Hand-over after the visit to the event-rental firm

They hire out equipment for banquets and want a small table-top companion and service robot: a driving base with a head that carries a touch screen. It greets guests, plays video, talks, listens and recognises faces under dim evening lighting. It carries nothing and needs no arms. Units go out most weekends, are handled by guests and children, and come back in vans.

They would take 100 a year. It is a middle-priced product: no toy, but it has to pay for itself in hire fees.

What they asked for:

- **Size and mass:** within 300 × 300 mm and 400 mm high, with the head turned any way. At most 4 kg, so one person can set it out.
- **Screen:** landscape, at least 6 inches. It turns at least 40° to each side while the base stands still.
- **Driving:** 0.25 m/s on a level, cloth-covered table. From full speed it stops by itself before the table's edge, forwards and backwards, and before glasses and bottles ahead.
- **Running time:** four hours on a charge at an average draw of 12 W.
- **Charging:** from the adapters they already own, 19 V and 2 A, with a 5.5 × 2.1 mm plug.
- **Hard use:** someone will lean on the head. It must take 100 N downward on the middle of the top front edge, at any head angle, without tipping or breaking. Someone will also hold the base and wrench the head round; allow 5 N m. Staff will lift the whole robot by its head.
- **Surroundings:** indoor rooms up to 35 °C, with lint and crumbs on the cloth.
- **Upkeep:** their own staff change a tired battery or worn running gear on site, with hand tools and without opening up the electronics.

Processes and suppliers are ours to choose.

The designer's answer:

## What a banquet does to it

The hand on the head sizes most of the structure. The front top edge lies 63.5 mm ahead of the neck's axis, so 100 N gives 100 × 0.0635 = 6.35 N m at the neck. With the head turned 45°, the push lands 45 mm ahead and 45 mm to the side. The twist is 5 N m. Lifting by the head hangs the other 2.4 kg, 24 N, on the neck.

## Standing, turning and being made 100 times

| Choice | Option | At the brief's limits | Result |
|---|---|---|---|
| Support | two driven wheels, one front castor | castor trailing, head at 45°: the hand presses 18 mm outside the triangle, 1.8 N m; 4 kg centred on the neck resists with 39 N × 45 mm = 1.8 N m | on the point of tipping |
| | two driven wheels, two castors | the hand always presses inside the support area | chosen |
| Head joint | head on the servo's output | 6350 N mm on a 5.9 mm brass spline, bored 3 mm for its screw: 338 MPa | fails |
| | own bearings, servo beside them | hollow post, free for the cable | chosen |
| Shells | injection moulding | tools for four large shells | too few to repay them |
| | nylon powder printing | no tools; bosses and ribs are free | chosen, then filled and painted |

Four contacts on a stiff base would leave one wheel light. The sponge-lined tyres are the suspension: each sinks about 1 mm.

The driven wheels stand 185 mm apart and 57 mm behind the neck, the castors 91 mm ahead of it. The battery lies in the floor as ballast. Screen, computer, camera, microphones and loudspeakers all sit in the head, so only power and a serial link cross the neck.

## A neck that survives being leaned on

Two 20 × 32 × 7 bearings stand 17 mm apart between centres. Each takes 6350 / 17 = 374 N, against a static rating above 2 kN. One turned housing holds both in one bore.

The 20 mm aluminium post has a 14 mm bore. Its section modulus is 597 mm³, so the hand causes 11 MPa.

A steel bridge carries the housing over the control board. With the head at 45° its weakest section is beside the servo's cut-out and screw holes, where 20.2 mm of width is left. The nearer support takes 55.5 + 30.8 = 86 N, 28.9 mm away: 86 × 28.9 / (20.2 × 2² / 6) = 185 MPa. The push's forward part twists the top and adds 41 N × 5 mm / 6.7 mm³ = 31 MPa. S355 keeps a factor of 1.6. Aluminium 5052 would be past its yield.

The servo drives the post through 40 and 60 teeth of module 1. Swinging the 1.1 kg head to 45°/s in 0.2 s takes about 0.02 N m plus friction; the joint is rated at 0.3 N m and peaks at 1.2 N m. At the cheek that peak is 1.2 / 0.107 = 11 N, gentle on a finger. Under the chin, where the gap to the body narrows to 5 mm as the head turns, it is 1.2 / 0.06 = 20 N and wedges: the torque limit has still to be set for a child's finger there.

The wrench of 5 N m puts 5 / 0.03 = 167 N on the acetal pinion's teeth, about 48 MPa; acetal yields near 65. Hard stops at 50° are a 6 mm steel pin in a slot of the gear: 213 N at 14 mm gives 141 MPa, below the 235 of even mild steel. The weak link is the servo, which would see 5 / 1.5 = 3.3 N m against its 1 N m. It lets go of a head held for more than a second, but a sudden jerk reaches its metal gears. A slipping clutch between servo and pinion must give way below 1 N m, yet carry the 0.3 / 1.5 = 0.2 N m that the drive is rated at. Its friction faces, its spring and its place in the 9 mm high pinion have still to be worked out. The servo's encoder can't see it slip, so at every start and after every overload the controller has the servo feel for both hard stops at low torque, and takes the middle only from a full 100° between them.

## Driving without falling off

Reaching 0.3 m/s in 0.3 s takes 3.5 N, and rolling at 5 % takes 1.7 N. Two motors at 0.2 N m on 65 mm wheels give 2 × 0.2 / 0.0325 = 12.3 N. A hand on the turned head loads one wheel with up to about 37 N. Where its shaft's flat begins, 13.5 mm from the tread's middle, the section modulus is 5.2 mm³: 96 MPa. What side load the gearbox's bearings allow must be had from the maker.

Four infrared sensors look out and down at 45° from the tips of the paws. Going forward, the front pair's spots lie at least 49 mm ahead of the castors' contacts. Going backward, the rear pair's lie about 72 mm beyond the wheels'. Stopping takes an estimated 34 to 38 mm at a friction of 0.5 to 0.4. That is from 0.3 m/s; a full pack at 12.6 V would give 0.34 m/s and up to 48 mm, so the controller holds the wheels to 0.3 m/s by their encoders. After reversing, the castors point forward and leave 49 − 22 = 27 mm of that lead. While they swing round, the controller holds the robot to 0.2 m/s: for the first 100 mm ahead after reversing or switching on. Stopping then takes 0.03 × 200 + 29 × (0.2 / 0.3)² = 19 mm at a friction of 0.4.

An ultrasonic sensor in the chest watches for glasses and bottles. It sits 123 mm up in the middle of a front 258 mm wide, and may miss flat plates, low tumblers and glasses ahead of the paws. Its beam has to be plotted against these, and sensors added in the paws where it falls short.

## Materials and processes

| Pieces | Material | Process | What it asks of the shape |
|---|---|---|---|
| Skirt, body, face and rear shells, motor cover, collar, grilles, side caps | PA12 | sintered, painted | 3 mm shell walls, lapped seams, brass inserts |
| Wheel hoods, speaker cups, sensor holder | PA12 | sintered, bare | holes for tapping screws |
| Chassis, battery strap and door, head frame, yoke | aluminium 5052-H32 | laser-cut, bent where needed | inside radius of one thickness |
| Motor brackets; neck bridge | steel DC01; S355 | laser-cut, bent, zinc plated | nuts pressed in after plating; bridge radius 1.5 thicknesses |
| Post, housing, spacers, microphone rings | aluminium 6061-T6 | turned | bearing seats in one set-up |
| Pan gear; pinion | aluminium 6061-T6; acetal | turned, hobbed | open tooth ends |
| Wheel hubs | brass C360 | turned from hexagon bar | hexagon left as drawn |
| Camera window, chest panel | acrylic | laser-cut | flat, 2 mm |
| Nut bars; heat sink | steel S235; aluminium 6063-T6 | sawn | constant section |
| Pads, tapes, gaskets; neck ring | foam; felt | laser-cut | flat |
| Two circuit boards | FR4 | etched, assembled | |

Bought: gearmotors with encoders, wheels, castors, servo, bearings, 7 inch touch display, two-lens colour and infrared camera for dim rooms, ARM computer, loudspeakers, microphones, sensors, battery, switch and sockets.

## Power and leads

The pack holds 58 Wh: 58 / 12 = 4.8 h. The charger gives 2 A, so 5.2 Ah takes 2.6 h plus the final taper.

The neck's lead is 4 mm thick. It runs through the post, with slack for the turn between a clip on the bridge and one on the yoke. The leads of the chest sensors and loudspeakers lie in service loops, so their shells come off before they are unplugged. Connectors that could do electrical harm if swapped are of different kinds.

## Putting it together, taking it apart

1. Inserts, castors, edge sensors and battery strap go into the skirt.
2. The chassis follows with motors, hubs and sockets, then wheel hoods and control board.
3. The neck is built on its bridge and screwed on from below.
4. The body shell comes down over the neck; the collar follows.
5. The face is fitted out from both sides, bolted to the post, and closed by the rear shell.
6. Wheels, battery and motor cover go in last, from below.

A wheel is held by one screw, reached through an 8 mm port in the skirt, and drops out of its well. The battery comes out after two screws. Ten screws from below free body, neck and head as one.

Through a closed skirt, a gearmotor would come out only with the chassis and its board. So the skirt has a hatch of 146 × 27 mm under both motors, closed by one cover with four screws. With wheel and hub off, an angled driver reaches the motor's two screws from the wheel well. Slid 15 mm inward, the motor has its 12 mm shaft clear of the bracket and still 5 mm to the other motor, and its 25 mm body drops through. Its plug must come down 45 − 14 = 31 mm to leave the skirt; a loop above the board gives the lead over 50 mm to spare, so it is unplugged there. The hatch costs the skirt some stiffness, to be tested.

## Verdicts

| Target | Verdict |
|---|---|
| 300 × 300 × 400 mm | met: 258 × 252 × 343 mm; at any angle the head's corners stay within √(107² + 69.5²) = 128 mm of its axis |
| 4 kg | met by estimate: 3.5 kg |
| Screen 6 inches, 40° each way | met: 7 inches, 45° |
| 0.25 m/s | met at the battery's nominal 11.1 V: 0.3 m/s; just before its cut-off at 9.6 V only about 0.3 × 9.6 / 11.1 = 0.26 m/s, to be tested on cloth |
| Stop at edge and glassware | to be tested, above all on slippery cloth |
| Four hours at 12 W | met when new: up to 4.8 h, less the little charge left at the 9.6 V cut-off; missed once the pack gives less than 48 Wh, so staff must change it by then |
| Existing adapters | met: 5.5 × 2.1 mm jack; charging takes 12.55 V × 2 A = 25 W, plus losses, of their 38 W |
| 100 N on the head | no tipping; post, bearings and bridge hold by calculation; yoke, head frame, chassis, skirt and printed brow to be tested |
| 5 N m twist | pinion and stop hold by calculation; missed for the servo, which is overloaded by a jerk until it has its clutch, to be tested |
| Lifting by the head | circlips hold the post in its bearings; shell to be tested |
| 35 °C, lint | hoods keep lint off the boards; heat in the head (up to 14.2 W) to be tested; lint on an edge sensor can pass for the table, so the controller must treat too short a reading as an edge |
| Upkeep on site | met for the battery (two screws), wheels (one each) and castors (four each); met by calculation for a gearmotor (four screws for the cover, then wheel, hub and two more); the skirt's stiffness round the motors' hatch to be tested |
| Faces in dim light | infrared camera fitted; recognition to be tested |
| Weekly van trips | not shown: shaking and knocks to be tested |
| Middle price | not costed: parts, printing and painting must be priced before release |

One more weak spot: the robot is not sealed against liquids. A drink over the head can enter through the ear grilles and rear vents. Both need drip guards, which aren't drawn yet.

The model that follows still lacks the clutch and the drip guards. I won't release it until they are in.

design.py (build123d, millimetres) builds the pieces and their assembly, and ends with product, the parts list, where each made piece names the folder of its shop programs. Its other words: bodies: what moves as one, the first standing still; joins: how the copies of a body hold; joints: a tree, each at 0 in the pose drawn; holds_by: the pair that keeps a setting, or hand, or load; couples: gears, screws, belts and cables; rolls: how it runs on the floor; cables: drawn only; order: each copy with the way it comes from, and how far; show: about six seconds of the product at work; along: threaded on before the wire is fixed; yearly: how many are made in a year; spec: the ratings, loads, sizes and flows of such a product; drives: what moves each axis; tolerances: datums, sizes and fits that matter, by piece. Part 1 of 4:

FILE: design.py
"""Tablet-head service robot: a table-top companion on two driven wheels and two castors, with a panning screen head.

It faces -y, its left is +x, and the neck's axis is z. Heights of the base count from the floor, those of the head from its middle.
"""
import functools
import math

from build123d import *


# ---- Body and skirt
WALL, LEAN, SPLAY = 3, 1, 3  # upright walls lean, and slots widen toward their mouths
SLOPE, FLARE = math.tan(math.radians(LEAN)), math.tan(math.radians(SPLAY))
SKIRT_LOW, SKIRT_TOP, BODY_TOP = 27, 61, 157
FLOOR = SKIRT_LOW + WALL
SKIRT_TAPER, SKIRT_EDGE = 5, 5
TORSO_W, TORSO_L, TORSO_R, SHOULDER_R = 237, 166, 79, 16  # at the seam
PAW_X, PAW_Y, PAW_R, PAW_H, PAW_BLEND = 83, 80, 46, 33, 10  # the hind paws mirror the front ones
LIP_IN, LIP_H, LIP_GAP, BACKING = 1.7, 2.5, 0.5, 1.2  # lapped seams, and pads behind recesses
PANE_T, PANE_GAP = 2, 0.3
CHEST_W, CHEST_H, CHEST_R, CHEST_Y, CHEST_Z = 74, 34, 4, -82, 128
SONAR_D, SONAR_PITCH, SONAR_Z, SONAR_H, SLEEVE_D = 16, 22, 123, 12, 17.6
SONAR_Y, SONAR_SCREW_X = CHEST_Y + SONAR_H - 0.5, 23  # front of its board
EYE_D, EYE_L, EYE_Z = 10, 18, 137
CHEST_OPENING, HOLDER_W, HOLDER_T, HOLDER_LOW, HOLDER_TOP, HOLDER_L = (58, 30), 56, 2.5, 113, 147, 16  # behind the chest panel
HOLDER_Y = CHEST_Y + EYE_L
CAP_D, CAP_H, CAP_X, CAP_Z, CAP_SPIGOT, CAP_SPREAD, CAP_BLEND = 42, 6, 120.5, 123, 38, 7, 3
COLLAR_D, COLLAR_H, NECK_D, NECK_BORE = 117, 3, 54, 46
FELT_T, FELT_GAP, SUNK_HEAD = 3, 0.5, 6.72  # the felt keeps dust out without dragging
PORT_SLOT_W, PORT_SLOT_TOP = 62, 90

# ---- Head
HEAD_Z, HEAD_W, HEAD_H, BROW_R, CHEEK_R = 252.5, 214, 181, 175, 32
FACE_Y, FACE_EDGE, BACK_Y, BACK_R = -69.5, 5, 60, 48
FACE_IN, SEAM_Y = FACE_Y + WALL, FACE_Y + 6
GLASS_W, GLASS_H, GLASS_R, GLASS_T, GLASS_SUNK, GLASS_Z = 184, 105, 5.5, 1.2, 0.5, 1
BEZEL_W, BEZEL_GAP = 0.7, 0.6  # the bright rim round the glass
LIT_W, LIT_H, LIT_UP = 154, 86, 2.5
LCD_W, LCD_H, LCD_T, TAPE_T = 165, 100, 5.8, 3
LCD_Y = FACE_Y + GLASS_SUNK + GLASS_T
WINDOW_W, WINDOW_H, WINDOW_END_R, CAMERA_Z = 76, 20, 17, 70
LENS_D, LENS_PITCH, EMITTER_X, EMITTER_PITCH, EMITTER_SLOT = 14, 25, 27, 4.6, (4, 14)
CAMERA_Y, CAMERA_SCREW_X = FACE_Y + 10, 37  # front of its board
LENS_TOP = CAMERA_Y - FACE_Y - 1.5  # above the camera's board
MIC_PITCH, MIC_Z, RING_D, RING_SHANK, RING_BORE, RING_RIM = 34.5, -66, 11, 8, 5, 0.8
RING_MOUTH, MESH_D, MESH_T, MESH_SUNK = 0.7, 6, 0.2, 0.5
MIC_XS = [(k - 1.5) * MIC_PITCH for k in range(4)]
EAR_D, EAR_RIM, EAR_X, EAR_Y, EAR_Z, EAR_SPREAD, EAR_BLEND = 69, 1.5, 108.5, -3, 3.5, 4, 1.5
EAR_BORE, CUP_T = 66, 1.5
GRILLE_T, GRILLE_SEAT, GRILLE_HOLE, GRILLE_PITCH, GRILLE_RINGS = 2.5, 2, 2.6, 5, 6
VENT_L, VENT_W, VENT_PITCH, VENTS = 70, 3, 7, 7

# ---- Fastenings
M3_CLEAR, M4_CLEAR, SMALL_CLEAR, SMALL_PILOT, LARGE_PILOT = 3.4, 4.5, 2.6, 1.7, 2.3
SHELL_CLEAR = 3.8  # takes up what skirt and body shell differ in length as they cool
INSERT_D, INSERT_L, INSERT_HOLE, BOSS_D, SMALL_BOSS, TUBE_D, TUBE_BORE = 4, 4, 6.5, 8, 5.5, 9.5, 6.5
GUIDE_D, GUIDE_BORE, SET_SCREW_L = 12, 9, 6  # the guides lead the driver up to the neck bridge's screws
CLINCH_M3, CLINCH_M4, STANDOFF_L = 4.2, 5.4, 8  # holes for self-clinching nuts and standoffs
LEAD_IN, BREAK = 0.5, 0.3  # chamfers
PCB_T, FLANGE_CORNER = 1.6, 3
SLEEVE_FIT = 0.97  # silicone sleeves are stretched on

# ---- Catalogue units: main switch, microphone capsule, loudspeaker, cable clip and grommet
ROCKER_SWITCH_L = 21  # rim length, in front of the panel
ROCKER_SWITCH_W = 15  # rim width
ROCKER_SWITCH_RIM = 2  # rim thickness
ROCKER_SWITCH_CUT_L = 19.2  # cut-out length
ROCKER_SWITCH_CUT_W = 13  # cut-out width
ROCKER_SWITCH_PANEL_MIN = 0.8  # thinnest panel
ROCKER_SWITCH_PANEL_MAX = 2.5  # thickest panel
ROCKER_SWITCH_DEPTH = 12.5  # body depth behind the panel's front, without the tabs
ROCKER_SWITCH_TILT = 10  # tilt of the rocker to either side
ROCKER_SWITCH_TAB_W = 4.8  # width of the push-on tabs
ROCKER_SWITCH_TAB_L = 7.5  # length of the tabs
ROCKER_SWITCH_TABS = [[0, 0], [7, 0]]  # tabs' places, x and y
ELECTRET_MIC_D = 6  # diameter of the can
ELECTRET_MIC_H = 2.7  # height of the can, without terminals and cloth (0.2)
ELECTRET_MIC_FELT = 4.4  # diameter of the dust cloth
ELECTRET_MIC_PORT = 0.8  # sound hole under the cloth
ELECTRET_MIC_PITCH = 2.54  # between the terminals
ELECTRET_MIC_PAD = 1.3  # solder pad
ELECTRET_MIC_PAD_T = 0.2  # how far the solder stands out behind
ELECTRET_MIC_PIN_D = 0.4  # pin diameter (a capsule without pins: within the solder)
ELECTRET_MIC_PIN_L = 2  # how far the pins stand out behind (without pins: the solder's height)
SPEAKER_FRAME_W = 40  # frame's width, both ways
SPEAKER_FRAME_DEEP = 18  # depth behind the flange
SPEAKER_FRAME_CUT = 37  # cut-out
SPEAKER_FRAME_PITCH = 33  # between the screw holes, both ways
SPEAKER_FRAME_HOLE = 3.2  # screw hole
SPEAKER_FRAME_TRAY = 8  # basket depth
SPEAKER_FRAME_MAG = 30  # magnet diameter
SPEAKER_FRAME_MAG_T = 6  # magnet thickness
SPEAKER_FRAME_MAG_ID = 14  # magnet's hole
SPEAKER_FRAME_PLATE = 2  # thickness of each steel plate at the magnet
P_CLIP_NYLON_D = 4  # diameter of the cable or bundle that it holds
P_CLIP_NYLON_W = 10  # width of the band
P_CLIP_NYLON_T = 1.2  # thickness of the band
P_CLIP_NYLON_BEND = 1  # inner radius of the upper leg's bend
P_CLIP_NYLON_HOLE = 4.4  # screw hole
P_CLIP_NYLON_HX = 10.0  # from the cable's axis to the screw
P_CLIP_NYLON_END = 15.0  # from the cable's axis to the legs' end
RUBBER_GROMMET_HOLE = 20  # hole in the panel
RUBBER_GROMMET_T = 2  # panel thickness
RUBBER_GROMMET_BORE = 15  # bore, for the cable
RUBBER_GROMMET_OD = 25  # flange diameter
RUBBER_GROMMET_F = 2  # flange thickness, each side
RUBBER_GROMMET_H = 6  # height over all
RUBBER_GROMMET_SKIN = 0  # skin that closes the bore at the outer face, 0 if open

# ---- Running gear
WHEEL_D, WHEEL_W, WHEEL_X, AXLE_Y, RIM_D = 65, 25, 92.5, 57, 52
# The tyres are the suspension: at about 8 N/mm each sinks 1 mm, so 0.5 mm under one castor leaves 6.5 of its 8.5 N on the lighter wheel.
TYRE_T, TYRE_EDGE = 2, 4
AXLE_Z = WHEEL_D / 2
MOTOR_D, MOTOR_X, MOTOR_L, MOTOR_HOLES, MOTOR_BOSS = 25, 75, 54, 17, 7  # face of a 25 mm gearmotor
SHAFT_D, SHAFT_FLAT, SHAFT_L = 4, 3.5, 12
HUB_NECK, HUB_NECK_L, HUB_AF, HUB_BORE_L, HUB_SET = 10.5, 8, 12, 8.5, 4  # 12 mm hexagon of model wheels
HUB_X = MOTOR_X + SHAFT_L - HUB_BORE_L  # pushed home, the floor of its bore stands on the shaft's end
HUB_L = WHEEL_X - HUB_X
HUB_BORE, WHEEL_WEB = SHAFT_D + 0.03, 3
BRACKET_T, BRACKET_W, BRACKET_L, MOTOR_SEAT = 2, 28, 32, MOTOR_BOSS + 0.2
WELL_IN, WELL_OUT, WELL_R = WHEEL_X - WHEEL_W / 2 - 3, WHEEL_X + WHEEL_W + 1.5, 35  # wide enough to draw the wheel off its hub and drop it out
WELL_X, WELL_W, WELL_CORNER, WHEEL_PORT = (WELL_IN + WELL_OUT) / 2, WELL_OUT - WELL_IN, 3, 8  # the wheel's screw is reached through the port
HOOD_T, HOOD_EAR, HOOD_EAR_X, HOOD_SEAT = 1.5, 41, 10, 34
TUNNEL_R = 15.5
MOTOR_HATCH, COVER_T, COVER_L, COVER_X, COVER_EAR = (146, 27), 2, 152, 48, 23  # a motor, slid 15 mm inward off its bracket, drops out through the hatch
CASTOR_X, CASTOR_Y, CASTOR_H, CASTOR_TURN, CASTOR_WELL = 81, -91, 34, 45, (39, 33, 4.5)
CASTOR_D, CASTOR_W, CASTOR_TRAIL, CASTOR_PLATE, CASTOR_HOLES, CASTOR_T = 25, 13, 11, (38, 32), (30, 24), 1.2
CASTOR_AXLE, CASTOR_RACE = (-CASTOR_TRAIL, 0, CASTOR_D / 2 - CASTOR_H), 4.4
EDGE_BOARD, EDGE_HEAD, EDGE_PLUG, EDGE_PLUG_X, EDGE_SCREW_X = (15.5, 9), (5, 7, 6.5), (4.5, 8, 6), 3.5, 9.5  # along the board from the head's middle
# Each edge sensor looks out and down from the tip of a paw. Its whole spot lies 49 mm or more ahead of the castors' contact, clear of their sweep.
# From 0.3 m/s the robot runs on 9 mm in the 30 ms to sense and brake, and skids 25 mm at a friction of 0.5, or 29 mm at 0.4.
EDGE_R, EDGE_Z, EDGE_AIM, EDGE_TILT = 31, 34, 30, 45  # from the paw's centre; turned outward, and tilted from upright
EDGE_PLAY, EDGE_FLARE, EDGE_CHEEK, EDGE_DEEP = 0.3, 12, 2, 12  # the window flares wider than the beam, which spreads 9 degrees a side

# ---- Chassis and supply
CHASSIS_Z, CHASSIS_T, CHASSIS_FRONT, CHASSIS_SIDE, CHASSIS_WING = 56, 2, -60, 74, 97
DECK = CHASSIS_Z + CHASSIS_T
PORT_Y, PORT_W, PORT_TOP, PORT_Z = 78, 70, 94, 78
SWITCH_X, JACK_X, SERVICE_X = -17, 3, 21
SWITCH_CUT, JACK_D, SERVICE_D = (ROCKER_SWITCH_CUT_L + 0.2, ROCKER_SWITCH_CUT_W), 8, 12  # cut-outs of the rocker, a 5.5 x 2.1 jack and a round USB-C socket
BATTERY, BATTERY_Y, BATTERY_PLAY, CRADLE_T, CRADLE_H = (112, 70, 20), -14, 0.5, 2, 12
BAY, BAY_X, MR30, MR30_Y = (16, 50), -64.5, (13.6, 21, 5.2), -9  # the pack's plug lies beside it, and comes out with it
DOOR_T, DOOR_SCREW_X, DOOR_QUARTER = 1.5, 77, [(83, 8), (75, 30), (61, 40)]
BATTERY_Z = SKIRT_LOW + DOOR_T
GROMMET_X, GROMMET_Y = 22, 53
STRAP_T, STRAP_W, STRAP_SPAN, STRAP_FOOT, STRAP_SEAT, STRAP_SCREW = 1.5, 24, 74, 51, 36, 46.5
PAD_T, PAD_SQUEEZE = 5, 1.5
STRAP_Z = BATTERY_Z + BATTERY[2] + PAD_T - PAD_SQUEEZE
BOARD_W, BOARD_Y, BOARD_HOLES, BOARD_DRILL, BOARD_CORNER = 100, -4, 68, 3.2, 2
BOARD_Z = CHASSIS_Z + STANDOFF_L
# The motion board's plugs: kind, x, y, turn. Plugs of one kind have their supply and ground on the same pins, so a swapped lead does no harm.
PLUGS = {"battery": ("VH3", -43, 44, 0), "switch": ("VH2", -22, 44, 0), "charge": ("XH2", -8, 44, 0),
         "right motor": ("PH6", 10, 45, 0), "left motor": ("PH6", 30, 45, 0), "service": ("PH4", 45, 20, 90),
         "left hind": ("PH3", 45, 5, 90), "servo": ("EH3", 45, -14, 270), "right hind": ("PH3", -45, 5, 90),
         "right front": ("PH3", -38, -45, 0), "sonar": ("PH4", -20, -45, 0), "neck": ("XH4", 0, -45, 0),
         "eye": ("PH3", 20, -45, 0), "left front": ("PH3", 38, -45, 0)}
# JST headers with their plugs: ways, pitch, length, depth, height mated
PLUG_KINDS = {"PH3": (3, 2, 7.9, 4.5, 8), "PH4": (4, 2, 9.9, 4.5, 8), "PH6": (6, 2, 13.9, 4.5, 8), "EH3": (3, 2.5, 10, 3.8, 8.1),
              "XH2": (2, 2.5, 7.4, 5.8, 9.8), "XH4": (4, 2.5, 12.4, 5.8, 9.8), "VH2": (2, 3.96, 7.9, 8.5, 16.5), "VH3": (3, 3.96, 11.8, 8.5, 16.5)}
PLUG_PIECES = {"VH3": "Supply plug", "VH2": "Power plug", "PH6": "Motor plug", "PH4": "Signal plug", "PH3": "Sensor plug",
               "EH3": "Servo plug", "XH2": "Charge plug", "XH4": "Neck plug"}

# ---- Neck
PAN_RANGE, PAN_STOP = 45, 50
BRIDGE_T, BRIDGE_TOP, BRIDGE_SPAN, BRIDGE_W, BRIDGE_FOOT, BRIDGE_FOOT_W = 2, 122, 146, 68, 96, 38
BRIDGE_BEND = 1.5 * BRIDGE_T  # inside radius, as S355 needs it
BRIDGE_H, BRIDGE_WAIST, BRIDGE_WINDOW = BRIDGE_TOP - DECK, 10, (26, 30, 6)  # the legs taper between their straight ends
BEARING_BORE, BEARING_D, BEARING_W, SPACER_L = 20, 32, 7, 10  # 6804
HOUSING_D, HOUSING_H, HOUSING_FLANGE, HOUSING_FLANGE_T, HOUSING_PILOT, HOUSING_PILOT_L, HOUSING_LIP, HOUSING_SEAT, HOUSING_PCD = 40, 31, 58, 6, 36, 2.5, 29, 3, 48
CLIP_T, CLIP_SLOT, BORE_GROOVE, BORE_LUG, POST_GROOVE, END_PLAY = 1.2, 1.3, 33.7, 5.4, 19, 0.2  # DIN 472 32 and DIN 471 20
LOW_BEARING_Z = BRIDGE_TOP + HOUSING_SEAT
TOP_BEARING_Z = LOW_BEARING_Z + BEARING_W + SPACER_L
SHOULDER_Z = TOP_BEARING_Z + BEARING_W
HOUSING_GROOVE = SHOULDER_Z - BRIDGE_TOP + 0.1
SPACER_D, INNER_SPACER_D, INNER_SPACER_BORE = BEARING_D - 0.2, 23.5, BEARING_BORE + 0.1
POST_SLIP, POST_END = BEARING_BORE - 0.02, BEARING_BORE - 0.05  # the post steps down below the upper bearing: the lower one slides on, and so does the gear
POST_LOW, POST_TOP, POST_BORE, POST_SHOULDER, POST_FLAT = 99, 170, 14, 22, 8.5  # the shoulder turns inside the lugs of the housing's circlip
POST_FLANGE, POST_FLANGE_T, POST_PCD, POST_PILOT, POST_PILOT_L = 44, 6, 36, 20, 2
MODULE, GEAR_TEETH, PINION_TEETH, GEAR_W, GEAR_Z, BACKLASH = 1, 60, 40, 9, 103, 0.1  # the spec's 5 N m bends the pinion's teeth with 48 MPa
GEAR_HUB, GEAR_HUB_H, GEAR_NOSE, GEAR_SET = 32, 15.5, 23.5, 12.5  # the set screw in the hub bears on the post's flat
GEAR_H = LOW_BEARING_Z - END_PLAY - GEAR_Z
DRIVE_L, DRIVE_D, DRIVE_FLAT, DRIVE_CORNER = 8, 21, POST_FLAT + 0.1, 2.1  # the D-shaped end of the gear's bore
FLAT_L = GEAR_Z - POST_LOW + GEAR_HUB_H
STOP_R, STOP_D, STOP_SEAT, STOP_L, STOP_SLOT = 23.5, 6, 5.97, 24, 6.6
STOP_SWING = PAN_STOP - math.degrees((STOP_SLOT - STOP_D) / 2 / STOP_R)  # of the slot's end centres
SERVO_ANGLE, GEAR_CENTRES = 12, MODULE * (GEAR_TEETH + PINION_TEETH) / 2 + 0.2  # opened for the play of the servo's eyelets
SERVO_X, SERVO_Y = GEAR_CENTRES * math.cos(math.radians(SERVO_ANGLE)), GEAR_CENTRES * math.sin(math.radians(SERVO_ANGLE))
SERVO_L, SERVO_W, SERVO_EARS, SERVO_EAR_T, SERVO_HOLES, SERVO_MID = 40.4, 20, 54.5, 2.5, (49.5, 10), -10.1  # standard-size servo
SERVO_UP, SERVO_DOWN, SPLINE_D, SPLINE_TOP = 10, 26.7, 5.9, 15.4
HORN_D, HORN_PCD, HORN_FACE, HORN_T = 20, 14, 17, 2.5  # 25-tooth disc horn
SERVO_Z = BRIDGE_TOP + SERVO_EAR_T
NUT_BAR = (18, 8, 3)
BRIDGE_CLIP, YOKE_CLIP, DRIVER_HOLE = (-20.3, 34), (-32, 42), 10  # y and z of the screw of each clip on the neck's harness
PINION_WEB, PINION_BORE, PINION_RECESS = SERVO_Z - HORN_FACE - GEAR_Z, 8, HORN_D + 0.1

# ---- Inside the head
FRAME_T, FRAME_W, FRAME_LOW, FRAME_TOP = 2, 194, -50, 55
FRAME_Y = LCD_Y + LCD_T + TAPE_T
FRAME_BACK = FRAME_Y + FRAME_T
YOKE_T, YOKE_SPAN, YOKE_H, YOKE_FRONT, YOKE_REAR, YOKE_TAIL, YOKE_TAB, YOKE_TAB_LOW = 2.5, 68, 66, -45, 8, 29, 53, 33
# a cheek of the yoke as (y, z), from the bend at its foot round to the bend of its tab
YOKE_ROOT = FRAME_BACK + 2 * YOKE_T
YOKE_CHEEK = [(YOKE_FRONT, 2 * YOKE_T), (YOKE_REAR, 2 * YOKE_T), (YOKE_REAR, 16), (YOKE_FRONT + 8, YOKE_H), (YOKE_ROOT, YOKE_H), (YOKE_ROOT, YOKE_TAB_LOW), (YOKE_FRONT, YOKE_TAB_LOW)]
YOKE_SCREW_X, YOKE_SCREW_ZS = 46, (40, 59)
MAIN_BOARD, MAIN_HOLES, MAIN_Z, CHIP_H = (100, 62), (92, 54), 20, 1.8
MAIN_Y = FRAME_Y + STANDOFF_L
# on the main board, seen from behind: x, y, length, depth, height
MAIN_PLUGS = {"display": (0, -27, 28, 5, 2.5), "touch": (-21, -27, 8, 5, 2.5), "neck": (24, -26, 12.4, 5.8, 9.8), "camera": (0, 27, 9.9, 4.5, 8), "antenna": (24, 26, 3, 3, 2.5),
              "microphones": (45, -12, 4.5, 13.9, 8), "right speaker": (45, 10, 4.5, 5.9, 8), "left speaker": (-45, 10, 4.5, 5.9, 8)}
SINK_W, SINK_H, SINK_BASE, SINK_FIN, SINK_FINS = 40, 15, 2.5, 1.5, 8
TAPE_W, TAPE_H, TAPE_X = 20, 84, 68
BOND_W, BOND_H, BOND_T, BOND_X = 8, 94, 0.5, 87.5  # foam tape lets glass and shell grow apart
MIC_BOARD, MIC_BOARD_UP, MIC_Y, MIC_PLUG_X = (116, 16), 2, FACE_IN + 4, -43
CAPSULE_DRILL = 0.8
CUP_X, CUP_FLOOR, CUP_MOUTH, GASKET_T, GASKET_SQUEEZE = 99.5, 2.5, 35, 1, 0.35
SPEAKER_FLANGE, SPEAKER_RING = 0.8, 1.2  # the loudspeaker's steel flange, and the card ring on it
CUP_PAD = SPEAKER_RING + GASKET_T - GASKET_SQUEEZE
HEAD_JOINT_Y, TONGUE_END, NECK_GAP = -45, -14, 1.5
BROW_PAD_W, BROW_PAD_T = 92, 3.5
ANTENNA, ANTENNA_Y, SHELF_Z, SHELF_T = (40, 12, 0.4), -42, 81.5, 2  # on a shelf under the brow, clear of metal

UP, DOWN, FRONT, REAR = (0, 0, 1), (0, 0, -1), (0, -1, 0), (0, 1, 0)
SIDES = (1, -1)  # left, right
LOW, HIGH = (Align.CENTER, Align.CENTER, Align.MIN), (Align.CENTER, Align.CENTER, Align.MAX)


def paired(*points):
    return [(side * x, y) for x, y in points for side in SIDES]


def grid(w, h, x=0, y=0):
    return paired((w / 2, y - h / 2), (w / 2, y + h / 2)) if not x else [(x + u, v) for u, v in grid(w, h, 0, y)]


def around(d, count, start):
    return [(d / 2 * math.cos(a), d / 2 * math.sin(a)) for a in (math.radians(start + 360 * k / count) for k in range(count))]


def level(points, z):
    return [(x, y, z) for x, y in points]


def upright(points, y):
    return [(x, y, z) for x, z in points]


# ---- Screw patterns
SHELL_SCREWS = paired((113, -72), (117, 4), (64, 104))
CHASSIS_SCREWS = paired((84, -31), (66, 31), (58, 83))
STRAP_SCREWS = [(0, BATTERY_Y + side * STRAP_SCREW) for side in SIDES]
DOOR_SCREWS = paired((DOOR_SCREW_X, BATTERY_Y))
COVER_SCREWS = paired((COVER_X, AXLE_Y - COVER_EAR), (COVER_X, AXLE_Y + COVER_EAR))
GROMMETS = paired((GROMMET_X, GROMMET_Y))
BRACKET_HOLES = grid(14, 16, -18)  # from the motor's face
BRACKET_SCREWS = [(side * (MOTOR_X + x), AXLE_Y + y) for side in SIDES for x, y in BRACKET_HOLES]
HOOD_SCREWS = [(side * (WELL_X + HOOD_EAR_X), AXLE_Y + end * HOOD_EAR) for side in SIDES for end in SIDES]
BOARD_SCREWS = grid(BOARD_HOLES, BOARD_HOLES, 0, BOARD_Y)
BRIDGE_SCREWS = grid(178, 24)
HOUSING_SCREWS = around(HOUSING_PCD, 4, 45)
SERVO_SCREWS = grid(SERVO_HOLES[1], SERVO_HOLES[0], SERVO_X, SERVO_Y + SERVO_MID)
HORN_SCREWS = around(HORN_PCD, 4, 0)
POST_SCREWS = around(POST_PCD, 4, 45)
COLLAR_SCREWS = around(76, 3, 270)
HOLDER_SCREWS = paired((18, HOLDER_Y + 10))
SONAR_SCREWS = paired((SONAR_SCREW_X, SONAR_Z))
FRAME_SCREWS = paired(*[(91, GLASS_Z + z) for z in (-40, 0, 40)])
YOKE_SCREWS = paired(*[(YOKE_SCREW_X, POST_TOP - HEAD_Z + z) for z in YOKE_SCREW_ZS])
MAIN_SCREWS = grid(*MAIN_HOLES, 0, MAIN_Z)
CAMERA_SCREWS = paired((CAMERA_SCREW_X, CAMERA_Z))
MIC_SCREWS = [(k * MIC_PITCH, MIC_Z + MIC_BOARD_UP) for k in (-1, 0, 1)]
HEAD_SCREWS = paired((56, 68), (69, -62))

# ---- Places
HEAD = Location((0, 0, HEAD_Z))
CASTORS = [Location((side * CASTOR_X, CASTOR_Y, CASTOR_H), side * CASTOR_TURN) for side in SIDES]
CASTOR_SCREWS = [tuple((place * Pos(hole)).position)[:2] for place in CASTORS for hole in grid(*CASTOR_HOLES)]
EDGE_SENSORS = [Location((side * PAW_X, end * PAW_Y, EDGE_Z), end * (90 - side * EDGE_AIM)) * Location((EDGE_R, 0, 0), (0, -EDGE_TILT, 0))
                for end in (-1, 1) for side in SIDES]  # each looks along its own -z


def facing(point, way, along=None):
    """A place whose z axis points along way."""
    return Plane(point, x_dir=along, z_dir=way).location


def pegs(points, way, d, length, mode=Mode.ADD):
    """Round bosses that start at the points and run along way."""
    with Locations(*[facing(p, way) for p in points]):
        Cylinder(d / 2, length, align=LOW, mode=mode)


def holes(points, way, d, length):
    pegs(points, way, d, length, Mode.SUBTRACT)


def tapered(points, way, d, length, mode=Mode.ADD):
    """Bosses or bores that are d across at the points, and widen along way."""
    with Locations(*[facing(p, way) for p in points]):
        Cone(d / 2, d / 2 + SLOPE * length, length, align=LOW, mode=mode)


def insert_bosses(tips, way):
    """Takes bosses for inserts out of a shell's hollow; they run along way to its wall."""
    length, seat, mouth = 35, INSERT_D / 2, 1
    boss = turned((seat + BREAK, 0), (BOSS_D / 2, 0), (BOSS_D / 2 + SLOPE * length, length), (0, length), (0, INSERT_HOLE), (seat, INSERT_HOLE), (seat, mouth))
    with Locations(*[facing(p, way) for p in tips]):
        add(boss, mode=Mode.SUBTRACT)


def creases(part, first, second):
    """The edges of the part where the two forms meet."""
    near = second.bounding_box()
    return [e for e in part.edges() if all((near.center() - e @ t).length < near.diagonal and form.shell().distance_to(e @ t) < 0.01 for form in (second, first) for t in (0.2, 0.5, 0.8))]


def across(y):
    """The plane at y, seen from the front: its x is x, its y is z, and it faces forward."""
    return Plane.XZ.offset(-y)


def turned(*points):
    """A solid of revolution about z from its outline of (radius, z)."""
    with BuildPart() as part:
        with BuildSketch(Plane.XZ):
            Polygon(*points, align=None)
        revolve(axis=Axis.Z)
    return part.part


def tube(outer, bore, length):
    with BuildPart() as part:
        with BuildSketch():
            Circle(outer / 2)
            Circle(bore / 2, mode=Mode.SUBTRACT)
        extrude(amount=length)
    return part.part


# ================================================================ Outer forms

def footprint(inset=0):
    """Where body shell and skirt meet: a waist between two long paws."""
    with BuildSketch() as plan:
        Rectangle(2 * PAW_X, TORSO_L)
        with Locations(*paired((PAW_X, 0))):
            SlotCenterToCenter(2 * PAW_Y, 2 * PAW_R, rotation=90)
        fillet([v for v in plan.vertices() if abs(v.X) < PAW_X - PAW_R + 1], PAW_BLEND)
        if inset:
            offset(amount=-inset)
    return plan.sketch


def paw_form(inset):
    """A low sill along the flank that ends in a dome, front and rear."""
    with BuildPart() as paw:
        with BuildSketch(across(-PAW_Y)):
            Ellipse(PAW_R - inset, PAW_H - inset)
        extrude(amount=-2 * PAW_Y)
        for end in SIDES:
            with BuildSketch(across(end * PAW_Y)):
                Ellipse(PAW_R - inset, PAW_H - inset)
                split(bisect_by=Plane.YZ)
            revolve(axis=Axis((0, end * PAW_Y, 0), (0, 0, end)), revolution_arc=180)
    return paw.part


@functools.cache
def skirt_form(inset=0):
    """A tapered tray with a tunnel for the motors and a well for each castor."""
    with BuildPart() as form:
        extrude(Pos(0, 0, SKIRT_TOP) * footprint(inset), SKIRT_LOW + inset - SKIRT_TOP, taper=SKIRT_TAPER)
        fillet(form.edges().group_by(Axis.Z)[0], SKIRT_EDGE - inset)
        pegs([(-WHEEL_X, AXLE_Y, AXLE_Z)], (1, 0, 0), 2 * (TUNNEL_R + WALL - inset), 2 * WHEEL_X)
        with BuildSketch(*[Plane(place).offset(inset) for place in CASTORS]):
            RectangleRounded(CASTOR_WELL[0] + 2 * inset, CASTOR_WELL[1] + 2 * inset, CASTOR_WELL[2] + inset)
        extrude(amount=-CASTOR_H, taper=-LEAN, mode=Mode.SUBTRACT)
    return form.part


@functools.cache
def body_form(inset=0):
    """The oval torso with round shoulders, blended into the paws."""
    grown = SLOPE * SKIRT_TOP - inset
    with BuildPart() as form:
        with BuildSketch():
            RectangleRounded(TORSO_W + 2 * grown, TORSO_L + 2 * grown, TORSO_R + grown)
        extrude(amount=BODY_TOP - inset, taper=LEAN)
        fillet(form.edges().group_by(Axis.Z)[-1], SHOULDER_R - inset)
        torso = form.part
        with Locations(*level(paired((PAW_X, 0)), SKIRT_TOP)):
            add(paw_form(inset))
        split(bisect_by=Plane.XY.offset(SKIRT_TOP))
        roots = form.edges().filter_by_position(Axis.Z, SKIRT_TOP + 1, SKIRT_TOP + PAW_H + 1)
        fillet([e for e in roots if all(torso.shell().distance_to(e @ t) < 0.01 for t in (0.2, 0.5, 0.8))], PAW_BLEND + inset)
    return form.part


def head_section(inset=0, corner=None):
    """Straight cheeks between an arched brow and an arched chin."""
    with BuildSketch() as section:
        Rectangle(HEAD_W - 2 * inset, HEAD_H)
        for end in SIDES:
            with Locations((0, end * (HEAD_H / 2 - BROW_R))):
                Circle(BROW_R - inset, mode=Mode.INTERSECT)
        fillet(section.vertices(), corner or CHEEK_R - inset)
    return section.sketch


@functools.cache
def face_form(inset=0):
    """A flat face with a small edge radius, back to the seam."""
    with BuildPart() as form:
        with BuildSketch(across(SEAM_Y)):
            add(head_section(inset))
        extrude(amount=SEAM_Y - FACE_Y - inset)
        fillet(form.edges().group_by(Axis.Y)[0], FACE_EDGE - inset)
    return form.part


@functools.cache
def skull_form(inset=0):
    """From the seam, leaning sides run into a full round back."""
    turns, r = [math.radians(a) for a in (2, *range(10, 91, 10))], BACK_R - inset
    start = BACK_Y - BACK_R + r * math.sin(turns[0])
    narrowed = inset + SLOPE * (start - SEAM_Y)
    with BuildPart() as form:
        for y, shrunk in ((SEAM_Y, inset), (start, narrowed)):
            with BuildSketch(across(y)):
                add(head_section(shrunk))
        loft()
        for turn in turns:
            drawn_in = r * (math.cos(turns[0]) - math.cos(turn))
            with BuildSketch(across(BACK_Y - BACK_R + r * math.sin(turn))):
                add(head_section(narrowed + drawn_in, CHEEK_R - narrowed - drawn_in / 2))
        loft()
    return form.part


def neck_slot(gap=0):
    """The way for the neck in the chin; it widens toward the face."""
    r, front = NECK_D / 2 + NECK_GAP - gap, FACE_Y - 1
    with BuildPart() as slot:
        with BuildSketch(Plane.XY.offset(-HEAD_H / 2 - 1)):
            with BuildLine():
                end = CenterArc((0, 0), r, SPLAY, 180 - 2 * SPLAY)
                Polyline(end @ 1, (FLARE * front - r, front), (r - FLARE * front, front), end @ 0)
            make_face()
        extrude(amount=12, dir=UP)
    return slot.part


def glass_outline(gap=0):
    with BuildSketch() as outline:
        RectangleRounded(GLASS_W + 2 * gap, GLASS_H + 2 * gap, GLASS_R + gap)
    return outline.sketch


def window_outline(gap=0):
    with BuildSketch() as outline:
        Rectangle(WINDOW_W - 2 * WINDOW_END_R, WINDOW_H + 2 * gap)
        with Locations(*paired((WINDOW_W / 2 - WINDOW_END_R, 0))):
            Circle(WINDOW_END_R + gap)
        Rectangle(2 * WINDOW_W, WINDOW_H + 2 * gap, mode=Mode.INTERSECT)
    return outline.sketch


# ================================================================ Printed shells

def door_outline(gap=0):
    half = [(x, -y) for x, y in DOOR_QUARTER[::-1]] + DOOR_QUARTER
    with BuildSketch() as outline:
        Polygon(*half, *[(-x, -y) for x, y in half], align=None)
        fillet(outline.vertices(), 6)
        if gap:
            offset(amount=gap)
    return outline.sketch


def battery_hatch():
    with BuildSketch() as hatch:
        RectangleRounded(BATTERY[0] + 2 * BATTERY_PLAY, BATTERY[1] + 2 * BATTERY_PLAY, 1)
        with Locations((BAY_X + CRADLE_T, 0)):
            RectangleRounded(BAY[0] + 2 * CRADLE_T, BAY[1], 2)
    return hatch.sketch


def edge_block():
    """Holds an edge sensor between two cheeks; z = 0 is the face that its board lies on."""
    with BuildPart() as block:
        with Locations((-EDGE_HEAD[0] / 2 - EDGE_CHEEK, 0, PCB_T)):
            Box(EDGE_BOARD[0] + EDGE_CHEEK, EDGE_BOARD[1] + 2 * EDGE_CHEEK, EDGE_DEEP + PCB_T, align=(Align.MIN, Align.CENTER, Align.MAX))
    return block.part


def edge_pocket():
    """The room of the sensor's board and head, the pilot of its screw, and the flared window."""
    head = [side + 2 * EDGE_PLAY for side in EDGE_HEAD[:2]]
    with BuildPart() as pocket:
        with Locations((-head[0] / 2, 0)):
            Box(*[side + 2 * EDGE_PLAY for side in EDGE_BOARD], EDGE_DEEP, align=(Align.MIN, Align.CENTER, Align.MIN))
        Box(*head, EDGE_HEAD[2], align=HIGH)
        extrude(pocket.faces().sort_by(Axis.Z)[0], EDGE_DEEP, taper=-EDGE_FLARE)
        pegs([(EDGE_SCREW_X, 0, 0)], DOWN, SMALL_PILOT, 5.5)
    return pocket.part


def make_skirt():
    with BuildPart() as room:  # the hollow, less what stands in it
        add(skirt_form(WALL))
        insert_bosses(level(CHASSIS_SCREWS, CHASSIS_Z), DOWN)
        tapered(level(STRAP_SCREWS, STRAP_SEAT), DOWN, BOSS_D, STRAP_SEAT - FLOOR, Mode.SUBTRACT)
        tapered(level(SHELL_SCREWS, SKIRT_TOP), DOWN, TUBE_D, SKIRT_TOP - SKIRT_LOW, Mode.SUBTRACT)
        holes(level(BRIDGE_SCREWS, CHASSIS_Z - 1), DOWN, GUIDE_D, CHASSIS_Z - SKIRT_LOW)
        tapered(level(CASTOR_SCREWS, CASTOR_H + INSERT_HOLE + 1.5) + level(DOOR_SCREWS, BATTERY_Z + INSERT_HOLE + 1.5)
                + level(COVER_SCREWS, SKIRT_LOW + INSERT_HOLE + 1.5), DOWN, BOSS_D, INSERT_HOLE, Mode.SUBTRACT)
        tapered(level(HOOD_SCREWS, HOOD_SEAT), DOWN, SMALL_BOSS, HOOD_SEAT - SKIRT_LOW, Mode.SUBTRACT)
        with Locations(*EDGE_SENSORS):
            add(edge_block(), mode=Mode.SUBTRACT)
        with BuildSketch(Plane.XY.offset(FLOOR)):  # battery cradle
            with Locations((0, BATTERY_Y)):
                RectangleRounded(*[side + 2 * (BATTERY_PLAY + CRADLE_T) for side in BATTERY[:2]], 1 + CRADLE_T)
                add(battery_hatch(), mode=Mode.SUBTRACT)
                Rectangle(STRAP_W + 4, TORSO_L, mode=Mode.SUBTRACT)
        extrude(amount=CRADLE_H, taper=LEAN, mode=Mode.SUBTRACT)
    with BuildPart() as skirt:
        add(skirt_form())
        add(room.part, mode=Mode.SUBTRACT)
        with BuildSketch(Plane.XY.offset(SKIRT_TOP)):  # lip that locates the body shell
            add(footprint(LIP_IN))
            add(footprint(WALL), mode=Mode.SUBTRACT)
        extrude(amount=LIP_H)
        chamfer(skirt.faces().sort_by(Axis.Z)[-1].outer_wire().edges(), LEAD_IN)
        # the battery's hatch with its door's recess, the wheel wells and their ports, and the motors' hatch
        extrude(Pos(0, BATTERY_Y, BATTERY_Z) * door_outline(PANE_GAP), WALL, dir=DOWN, mode=Mode.SUBTRACT)
        extrude(Pos(0, BATTERY_Y, FLOOR) * battery_hatch(), WALL, dir=DOWN, mode=Mode.SUBTRACT)
        with BuildSketch(Plane.XY.offset(FLOOR)):
            with Locations(*paired((WELL_X, AXLE_Y))):
                RectangleRounded(WELL_W, 2 * WELL_R, WELL_CORNER)
            with Locations((0, AXLE_Y)):
                RectangleRounded(*MOTOR_HATCH, WELL_CORNER)
        extrude(amount=-FLOOR, mode=Mode.SUBTRACT)
        for side in SIDES:
            holes([(side * WELL_X, AXLE_Y, AXLE_Z)], (side, 0, 0), WHEEL_PORT, WELL_W)
        # screw holes and the edge sensors' pockets
        tapered(level(SHELL_SCREWS, SKIRT_TOP - WALL), DOWN, TUBE_BORE, SKIRT_TOP - WALL, Mode.SUBTRACT)
        holes(level(SHELL_SCREWS, SKIRT_TOP), DOWN, SHELL_CLEAR, WALL)
        holes(level(BRIDGE_SCREWS, CHASSIS_Z), DOWN, GUIDE_BORE, CHASSIS_Z)
        holes(level(CASTOR_SCREWS, CASTOR_H) + level(DOOR_SCREWS, BATTERY_Z) + level(COVER_SCREWS, SKIRT_LOW), UP, INSERT_D, INSERT_HOLE)
        holes(level(STRAP_SCREWS, STRAP_SEAT), DOWN, INSERT_D, INSERT_HOLE)
        holes(level(HOOD_SCREWS, HOOD_SEAT), DOWN, SMALL_PILOT, 5.5)
        with Locations(*EDGE_SENSORS):
            add(edge_pocket(), mode=Mode.SUBTRACT)
    return skirt.part


def chest_opening():
    """The panel's recess, and the window through which the sensors go in."""
    with BuildPart() as opening:
        with BuildSketch(across(CHEST_Y + PANE_T)):
            with Locations((0, CHEST_Z)):
                RectangleRounded(CHEST_W + 2 * PANE_GAP, CHEST_H + 2 * PANE_GAP, CHEST_R + PANE_GAP)
        extrude(amount=TORSO_L)
        with BuildSketch(across(CHEST_Y + PANE_T)):
            with Locations((0, CHEST_Z)):
                RectangleRounded(*CHEST_OPENING, CHEST_R)
        extrude(amount=-WALL - 1, taper=LEAN)
    return opening.part


def port_slot():
    """Shows the rear ports; it is open to the rim, so that the shell comes down over them."""
    flare = FLARE * (PORT_SLOT_TOP - SKIRT_TOP)
    with BuildPart() as slot:
        with BuildSketch(across(PORT_Y)) as outline:
            Polygon(*[(side * (PORT_SLOT_W / 2 + out), z) for side, out, z in ((1, flare, SKIRT_TOP), (1, 0, PORT_SLOT_TOP), (-1, 0, PORT_SLOT_TOP), (-1, flare, SKIRT_TOP))], align=None)
            fillet(outline.vertices().group_by(Axis.Y)[-1], CHEST_R)
        extrude(amount=-10)
    return slot.part


def make_body_shell():
    pad_low = CHEST_Z - CHEST_H / 2 - 3
    with BuildPart() as room:  # the hollow, less what stands in it
        add(body_form(WALL))
        insert_bosses(level(SHELL_SCREWS, SKIRT_TOP), UP)
        tapered(level(COLLAR_SCREWS, BODY_TOP - INSERT_HOLE - 1.5), UP, BOSS_D, INSERT_HOLE, Mode.SUBTRACT)
        tapered(level(HOLDER_SCREWS, HOLDER_TOP), UP, 6.5, BODY_TOP - HOLDER_TOP, Mode.SUBTRACT)
        with BuildSketch(Plane.XY.offset(pad_low)):
            with Locations((0, CHEST_Y)):
                Rectangle(CHEST_W + 4, 2 * (WALL + BACKING) - 1)
        extrude(amount=BODY_TOP - pad_low, taper=-LEAN, mode=Mode.SUBTRACT)
    mound = turned((0, 0), (CAP_D / 2 + 0.3, 0), (CAP_D / 2 + CAP_SPREAD, -10), (0, -10))
    with BuildPart() as shell:
        add(body_form())
        for side in SIDES:  # each side cap sits on a mound that is blended into the flank
            seat = facing((side * CAP_X, 0, CAP_Z), (side, 0, 0)) * mound
            add(seat)
            fillet(creases(shell, body_form(), seat), CAP_BLEND)
            holes([(side * CAP_X, 0, CAP_Z)], (-side, 0, 0), CAP_SPIGOT + 2 * PANE_GAP, WALL)
        add(room.part, mode=Mode.SUBTRACT)
        add(chest_opening(), mode=Mode.SUBTRACT)
        # rebate for the skirt's lip, neck opening and screw holes
        with BuildSketch(Plane.XY.offset(SKIRT_TOP)):
            add(footprint(LIP_IN - LIP_GAP))
            add(footprint(WALL + 2), mode=Mode.SUBTRACT)
        extrude(amount=LIP_H + LIP_GAP, mode=Mode.SUBTRACT)
        add(port_slot(), mode=Mode.SUBTRACT)
        holes([(0, 0, BODY_TOP)], DOWN, NECK_D, WALL)
        holes(level(COLLAR_SCREWS, BODY_TOP), DOWN, INSERT_D, INSERT_HOLE)
        holes(level(HOLDER_SCREWS, HOLDER_TOP), UP, LARGE_PILOT, 8)
    return shell.part


def make_face_shell():
    with BuildPart() as tongue:  # closes the chin's slot ahead of the neck
        add(skull_form())
        add(skull_form(WALL), mode=Mode.SUBTRACT)
        add(neck_slot(PANE_GAP), mode=Mode.INTERSECT)
        split(bisect_by=across(TONGUE_END))
        holes([(0, 0, 0)], DOWN, NECK_D + 2 * NECK_GAP, HEAD_H)
    with BuildPart() as room:  # the hollow, less pads and bosses
        for y in (FACE_IN, 0):
            with BuildSketch(across(y)):
                add(head_section(WALL - SLOPE * (y - FACE_IN)))
        loft()
        with BuildSketch(across(FACE_IN)):
            with Locations((0, GLASS_Z)):
                RectangleRounded(GLASS_W + 7, GLASS_H + 6, GLASS_R + 2)
        extrude(amount=-BACKING, taper=30, mode=Mode.SUBTRACT)
        with BuildSketch(across(FACE_IN)):  # the pad round the camera runs up into the brow, and bridges the opening
            with Locations((0, CAMERA_Z - WINDOW_H / 2 - BROW_PAD_T)):
                Rectangle(BROW_PAD_W, HEAD_H / 2, align=(Align.CENTER, Align.MIN))
        extrude(amount=-BROW_PAD_T, taper=30, mode=Mode.SUBTRACT)
        insert_bosses(upright(FRAME_SCREWS, FRAME_Y) + upright(HEAD_SCREWS, HEAD_JOINT_Y), FRONT)
        tapered(upright(CAMERA_SCREWS, CAMERA_Y) + upright(MIC_SCREWS, MIC_Y), FRONT, SMALL_BOSS, 10, Mode.SUBTRACT)
    with BuildPart() as shell:
        add(face_form())
        with BuildSketch(across(SEAM_Y)):  # locates the rear shell
            add(head_section(LIP_IN))
        extrude(amount=-LIP_H)
        chamfer(shell.edges().group_by(Axis.Y)[-1], LEAD_IN)
        with BuildSketch(across(SEAM_Y)):  # of this, only the bosses stay
            add(head_section(WALL))
        extrude(amount=SEAM_Y - HEAD_JOINT_Y)
        add(room.part, mode=Mode.SUBTRACT)
        add(tongue.part)
        with Locations((0, FACE_IN, SHELF_Z)):  # the antenna's shelf
            Box(ANTENNA[0] + 4, ANTENNA_Y + ANTENNA[1] / 2 + 1 - FACE_IN, SHELF_T, align=(Align.CENTER, Align.MIN, Align.MIN))
        holes(upright(CAMERA_SCREWS, CAMERA_Y) + upright(MIC_SCREWS, MIC_Y), FRONT, SMALL_PILOT, 5.5)
        # recesses of the glass and the camera window, with their openings
        with BuildSketch(across(FACE_Y)):
            with Locations((0, GLASS_Z)):
                add(glass_outline(BEZEL_W + BEZEL_GAP))
        extrude(amount=FACE_Y - LCD_Y - BOND_T, mode=Mode.SUBTRACT)
        with BuildSketch(across(FACE_Y)):
            with Locations((0, CAMERA_Z)):
                add(window_outline(PANE_GAP))
        extrude(amount=-PANE_T, mode=Mode.SUBTRACT)
        with BuildSketch(across(FACE_Y)):
            with Locations((0, GLASS_Z)):
                RectangleRounded(LCD_W + 1, LCD_H + 1, 0.5)
            with Locations((0, CAMERA_Z)):
                RectangleRounded(2 * EMITTER_X + 8, WINDOW_H - 3.5, 2.5)
        extrude(amount=FACE_Y - FRAME_Y, mode=Mode.SUBTRACT)
        holes([(x, FACE_Y, MIC_Z) for x in MIC_XS], REAR, RING_SHANK + 0.2, WALL)
    return shell.part


def ear_opening():
    """The seat of grille and speaker cup, and the bore behind it; z = 0 is the ear's rim."""
    seat, depth = EAR_D / 2 + 0.25, GRILLE_SEAT + CUP_T
    return turned((0, 0), (seat + SLOPE * depth, 0), (seat, -depth), (EAR_BORE / 2, -depth), (EAR_BORE / 2 - SLOPE * 10, -depth - 10), (0, -depth - 10))


def make_rear_shell():
    ears = [facing((side * EAR_X, EAR_Y, EAR_Z), (side, 0, 0)) for side in SIDES]
    with BuildPart() as room:  # the hollow, less the screw tubes and the ribs that tie them to the wall
        add(skull_form(WALL))
        tapered(upright(HEAD_SCREWS, HEAD_JOINT_Y), REAR, TUBE_D, BACK_Y - HEAD_JOINT_Y, Mode.SUBTRACT)
        with BuildSketch(across(HEAD_JOINT_Y + WALL)):
            for x, z in HEAD_SCREWS:
                with Locations(Location((x, z), math.degrees(math.atan2(z - math.copysign(HEAD_H / 2 - BROW_R, z), x)))):
                    Rectangle(20, 1.2, align=(Align.MIN, Align.CENTER))
        extrude(amount=HEAD_JOINT_Y - BACK_Y, taper=-0.6 * LEAN, mode=Mode.SUBTRACT)
    with BuildPart() as ear:
        Cone(EAR_D / 2 + EAR_RIM + EAR_SPREAD, EAR_D / 2 + EAR_RIM, 14, align=HIGH)
        fillet(ear.edges().group_by(Axis.Z)[-1], 0.8)
    with BuildPart() as shell:
        add(skull_form())
        for place in ears:  # each ear is blended into the cheek
            add(place * ear.part)
            fillet(creases(shell, skull_form(), place * ear.part), EAR_BLEND)
        add(room.part, mode=Mode.SUBTRACT)
        with Locations(*ears):
            add(ear_opening(), mode=Mode.SUBTRACT)
        # rebate for the face shell's lip, neck slot, screw holes and vents
        with BuildSketch(across(SEAM_Y)):
            add(head_section(LIP_IN - LIP_GAP))
        extrude(amount=-LIP_H - LIP_GAP, mode=Mode.SUBTRACT)
        add(neck_slot(), mode=Mode.SUBTRACT)
        tapered(upright(HEAD_SCREWS, HEAD_JOINT_Y + WALL), REAR, TUBE_BORE, BACK_Y - HEAD_JOINT_Y, Mode.SUBTRACT)
        holes(upright(HEAD_SCREWS, HEAD_JOINT_Y), REAR, M3_CLEAR, WALL)
        with BuildSketch(across(BACK_Y)):
            with Locations((0, -VENT_PITCH)), GridLocations(0, VENT_PITCH, 1, VENTS):
                SlotOverall(VENT_L, VENT_W)
        extrude(amount=WALL, mode=Mode.SUBTRACT)
    return shell.part


# ================================================================ Small printed pieces

def make_speaker_cup():
    """Carries the grille; the loudspeaker is screwed from inside the head onto four pads that set the gasket's squeeze."""
    top, wall = EAR_X - GRILLE_SEAT - CUP_X, EAR_BORE / 2 - 0.5
    screws = level(grid(SPEAKER_FRAME_PITCH, SPEAKER_FRAME_PITCH), -CUP_FLOOR)
    with BuildPart() as cup:
        add(turned((CUP_MOUTH / 2, 0), (CUP_MOUTH / 2, -CUP_FLOOR), (wall - 1, -CUP_FLOOR), (wall, 1 - CUP_FLOOR), (wall, top - CUP_T), (EAR_D / 2, top - CUP_T), (EAR_D / 2, top),
                   (wall - CUP_T, top), (wall - CUP_T, 0)))
        for way, d, length in ((UP, 7, CUP_FLOOR + top - CUP_T), (DOWN, 6, CUP_PAD)):
            pegs(screws, way, d, length)
            holes(screws, way, LARGE_PILOT, length)
    return cup.part


def make_sensor_holder():
    """Hangs under the body's roof and carries the sonar and the infrared eye."""
    rear, under = HOLDER_Y + HOLDER_T, HOLDER_TOP - HOLDER_T
    with BuildPart() as holder:
        with BuildSketch(Plane.YZ):
            Polygon((HOLDER_Y, HOLDER_LOW), (rear, HOLDER_LOW), (HOLDER_Y + HOLDER_L, under), (HOLDER_Y + HOLDER_L, HOLDER_TOP), (HOLDER_Y, HOLDER_TOP), align=None)
        extrude(amount=HOLDER_W / 2, both=True)
        with Locations((0, rear, under)):  # leaves a gusset at each end
            Box(HOLDER_W - 2 * HOLDER_T, HOLDER_L, HOLDER_TOP, align=(Align.CENTER, Align.MIN, Align.MAX), mode=Mode.SUBTRACT)
        pegs(upright(SONAR_SCREWS, HOLDER_Y), FRONT, SMALL_BOSS, HOLDER_Y - SONAR_Y - PCB_T)
        holes(upright(SONAR_SCREWS, SONAR_Y + PCB_T), REAR, SMALL_PILOT, HOLDER_L)
        pegs([(0, HOLDER_Y, EYE_Z)], FRONT, EYE_D + 4, 4)
        holes([(0, HOLDER_Y, EYE_Z)], FRONT, EYE_D + 0.4, 4)
        holes([(0, HOLDER_Y, EYE_Z)], REAR, EYE_D - 3, HOLDER_T)
        with Locations((0, HOLDER_Y, SONAR_Z - 3)):  # way for the sonar's plug
            Box(14, 3 * HOLDER_T, 9, mode=Mode.SUBTRACT)
        holes(level(HOLDER_SCREWS, HOLDER_TOP), DOWN, M3_CLEAR, HOLDER_T)
    return holder.part

def make_ear_grille():
    with BuildPart() as grille:
        Cylinder(EAR_D / 2, GRILLE_T, align=LOW)
        fillet(grille.edges().group_by(Axis.Z)[-1], 0.8)
        with BuildSketch():
            Circle(GRILLE_HOLE / 2)
            for ring in range(1, GRILLE_RINGS + 1):
                with PolarLocations(ring * GRILLE_PITCH, 6 * ring):
                    Circle(GRILLE_HOLE / 2)
        extrude(amount=GRILLE_T, mode=Mode.SUBTRACT)
    return grille.part


def make_side_cap():
    rim, spigot = 1, 2.4
    with BuildPart() as cap:
        with BuildSketch(Plane.XZ):
            with BuildLine():
                TangentArc((0, CAP_H), (CAP_D / 2, rim), tangent=(1, 0))
                Polyline((CAP_D / 2, rim), (CAP_D / 2, 0), (CAP_SPIGOT / 2, 0), (CAP_SPIGOT / 2, 0.6 - spigot), (CAP_SPIGOT / 2 - 0.6, -spigot),
                         (CAP_SPIGOT / 2 - 2, -spigot), (CAP_SPIGOT / 2 - 2, 0), (CAP_SPIGOT / 5, CAP_H - WALL), (0, CAP_H - WALL), (0, CAP_H))
            make_face()
        revolve(axis=Axis.Z)
    return cap.part


def make_neck_collar():
    top = POST_TOP - FELT_GAP - FELT_T - BODY_TOP
    with BuildPart() as collar:
        Cylinder(COLLAR_D / 2, COLLAR_H, align=LOW)
        fillet(collar.edges().group_by(Axis.Z)[-1], 2)
        Cylinder(NECK_D / 2, top, align=LOW)
        Cylinder(NECK_D / 2 - 0.3, WALL, align=HIGH)  # pilot in the body shell
        chamfer(collar.edges().group_by(Axis.Z)[0], 0.6)
        Hole(NECK_BORE / 2)
        with Locations(*level(COLLAR_SCREWS, COLLAR_H)):
            CounterSinkHole(M3_CLEAR / 2, SUNK_HEAD / 2, counter_sink_angle=90)
    return collar.part


def make_wheel_hood():
    """Keeps the tyre's lint from the boards; its inner cheek, at -x, is slotted for the motor's bracket."""
    hem, seat = FLOOR + 0.5 - AXLE_Z, HOOD_SEAT - AXLE_Z
    with BuildPart() as hollow:
        Cylinder(WELL_R, WELL_W, rotation=(0, 90, 0))
        fillet(hollow.edges().group_by(Axis.X)[-1], WELL_CORNER)
    with BuildPart() as hood:
        Cylinder(WELL_R + HOOD_T, WELL_W + 2 * HOOD_T, rotation=(0, 90, 0))
        fillet(hood.edges().group_by(Axis.X)[-1], WELL_CORNER + HOOD_T)
        with BuildSketch(Plane.XY.offset(seat)):
            with Locations((HOOD_EAR_X, 0)):
                SlotOverall(2 * HOOD_EAR + 7, 9, rotation=90)
        extrude(amount=2)
        add(hollow.part, mode=Mode.SUBTRACT)
        split(bisect_by=Plane.XY.offset(hem))
        with BuildSketch(Plane.YZ):
            RectangleRounded(BRACKET_W + 2, 2 * (CHASSIS_Z - AXLE_Z) + 2, 1)
        extrude(amount=-WELL_W, mode=Mode.SUBTRACT)
        holes([(0, 0, 0)], (1, 0, 0), WHEEL_PORT, WELL_W)
        holes([(HOOD_EAR_X, end * HOOD_EAR, seat) for end in SIDES], UP, SMALL_CLEAR, 2)
    return hood.part


def make_motor_cover():
    """Wraps the motors' tunnel from below and closes its hatch; the origin is the middle of the axle."""
    seat, reach = SKIRT_LOW - AXLE_Z, TUNNEL_R + WALL + PANE_GAP
    with BuildPart() as cover:
        pegs([(-COVER_L / 2, 0, 0)], (1, 0, 0), 2 * (reach + COVER_T), COVER_L)
        split(bisect_by=Plane.XY.offset(seat), keep=Keep.BOTTOM)
        with BuildSketch(Plane.XY.offset(seat)):
            with Locations(*paired((COVER_X, 0))):
                SlotOverall(2 * COVER_EAR + 9, 9, rotation=90)
        extrude(amount=-COVER_T)
        holes([(-COVER_L / 2, 0, 0)], (1, 0, 0), 2 * reach, COVER_L)
        holes(level(paired((COVER_X, -COVER_EAR), (COVER_X, COVER_EAR)), seat), DOWN, M3_CLEAR, COVER_T)
    return cover.part


# ================================================================ Cut and bent from sheet

def angle_section(leg, rise, thickness):
    """A flat leg along -x and an upright one, bent with an inside radius of one thickness; the outer corner is the origin."""
    with BuildSketch() as section:
        Polygon((-leg, 0), (0, 0), (0, rise), (-thickness, rise), (-thickness, thickness), (-leg, thickness), align=None)
        fillet([v for v in section.vertices() if abs(v.X) + abs(v.Y) < 0.01], 2 * thickness)
        fillet([v for v in section.vertices() if abs(v.X + thickness) + abs(v.Y - thickness) < 0.01], thickness)
    return section.sketch


def hat_section(span, height, foot, thickness, bend):
    """A top of inner width span on two legs with outward feet; height is that of the top's underside."""
    inner, outer, top = span / 2, span / 2 + thickness, height + thickness
    half = [(foot, 0), (foot, thickness), (outer, thickness), (outer, top)], [(inner, height), (inner, 0)]
    with BuildSketch() as section:
        Polygon(*half[0], *[(-x, z) for x, z in half[0][::-1] + half[1][::-1]], *half[1], align=None)
        for corners, radius in (([(outer, top), (inner, 0)], bend + thickness), ([(inner, height), (outer, thickness)], bend)):
            fillet([v for v in section.vertices() if any(math.dist((abs(v.X), v.Y), c) < 0.01 for c in corners)], radius)
    return section.sketch


def chassis_deck():
    """The flat of the chassis, up to where the port panel bends up."""
    root, relief, horn = PORT_Y - 2 * CHASSIS_T, PORT_W / 2 + 3, 90
    half = [(PORT_W / 2, root), (PORT_W / 2, root - 3), (relief, root - 3), (50, horn), (CHASSIS_SIDE, horn), (CHASSIS_SIDE, BRIDGE_FOOT_W / 2),
            (CHASSIS_WING, BRIDGE_FOOT_W / 2), (CHASSIS_WING, -40), (BOARD_W / 2, CHASSIS_FRONT)]
    with BuildSketch() as deck:
        Polygon(*half[::-1], *[(-x, y) for x, y in half], align=None)
        fillet([v for v in deck.vertices() if abs(v.X) > relief + 1], 4)
        fillet([v for v in deck.vertices() if abs(v.Y - root + 3) < 0.01], 1)
        with Locations((0, BOARD_Y)):
            RectangleRounded(54, 54, 8, mode=Mode.SUBTRACT)
        for points, d in ((CHASSIS_SCREWS + BRACKET_SCREWS, M3_CLEAR), (BOARD_SCREWS, CLINCH_M3), (BRIDGE_SCREWS, M4_CLEAR), (GROMMETS, RUBBER_GROMMET_HOLE)):
            with Locations(*points):
                Circle(d / 2, mode=Mode.SUBTRACT)
    return deck.sketch


def port_cutouts():
    with BuildSketch() as cutouts:
        with Locations((SWITCH_X, 0)):
            Rectangle(*SWITCH_CUT)
        for x, d in ((JACK_X, JACK_D), (SERVICE_X, SERVICE_D)):
            with Locations((x, 0)):
                Circle(d / 2 + 0.1)
    return cutouts.sketch


def make_chassis_plate():
    with BuildPart() as plate:
        extrude(chassis_deck(), CHASSIS_T, dir=UP)
        with BuildSketch(Plane.YZ):
            with Locations((PORT_Y, 0)):
                add(angle_section(3 * CHASSIS_T, PORT_TOP - CHASSIS_Z, CHASSIS_T))
        extrude(amount=PORT_W / 2, both=True)
        fillet(plate.edges().filter_by(Axis.Y).group_by(Axis.Z)[-1], FLANGE_CORNER)
        with BuildSketch(across(PORT_Y)):
            with Locations((0, PORT_Z - CHASSIS_Z)):
                add(port_cutouts())
        extrude(amount=CHASSIS_T, mode=Mode.SUBTRACT)
    return plate.part
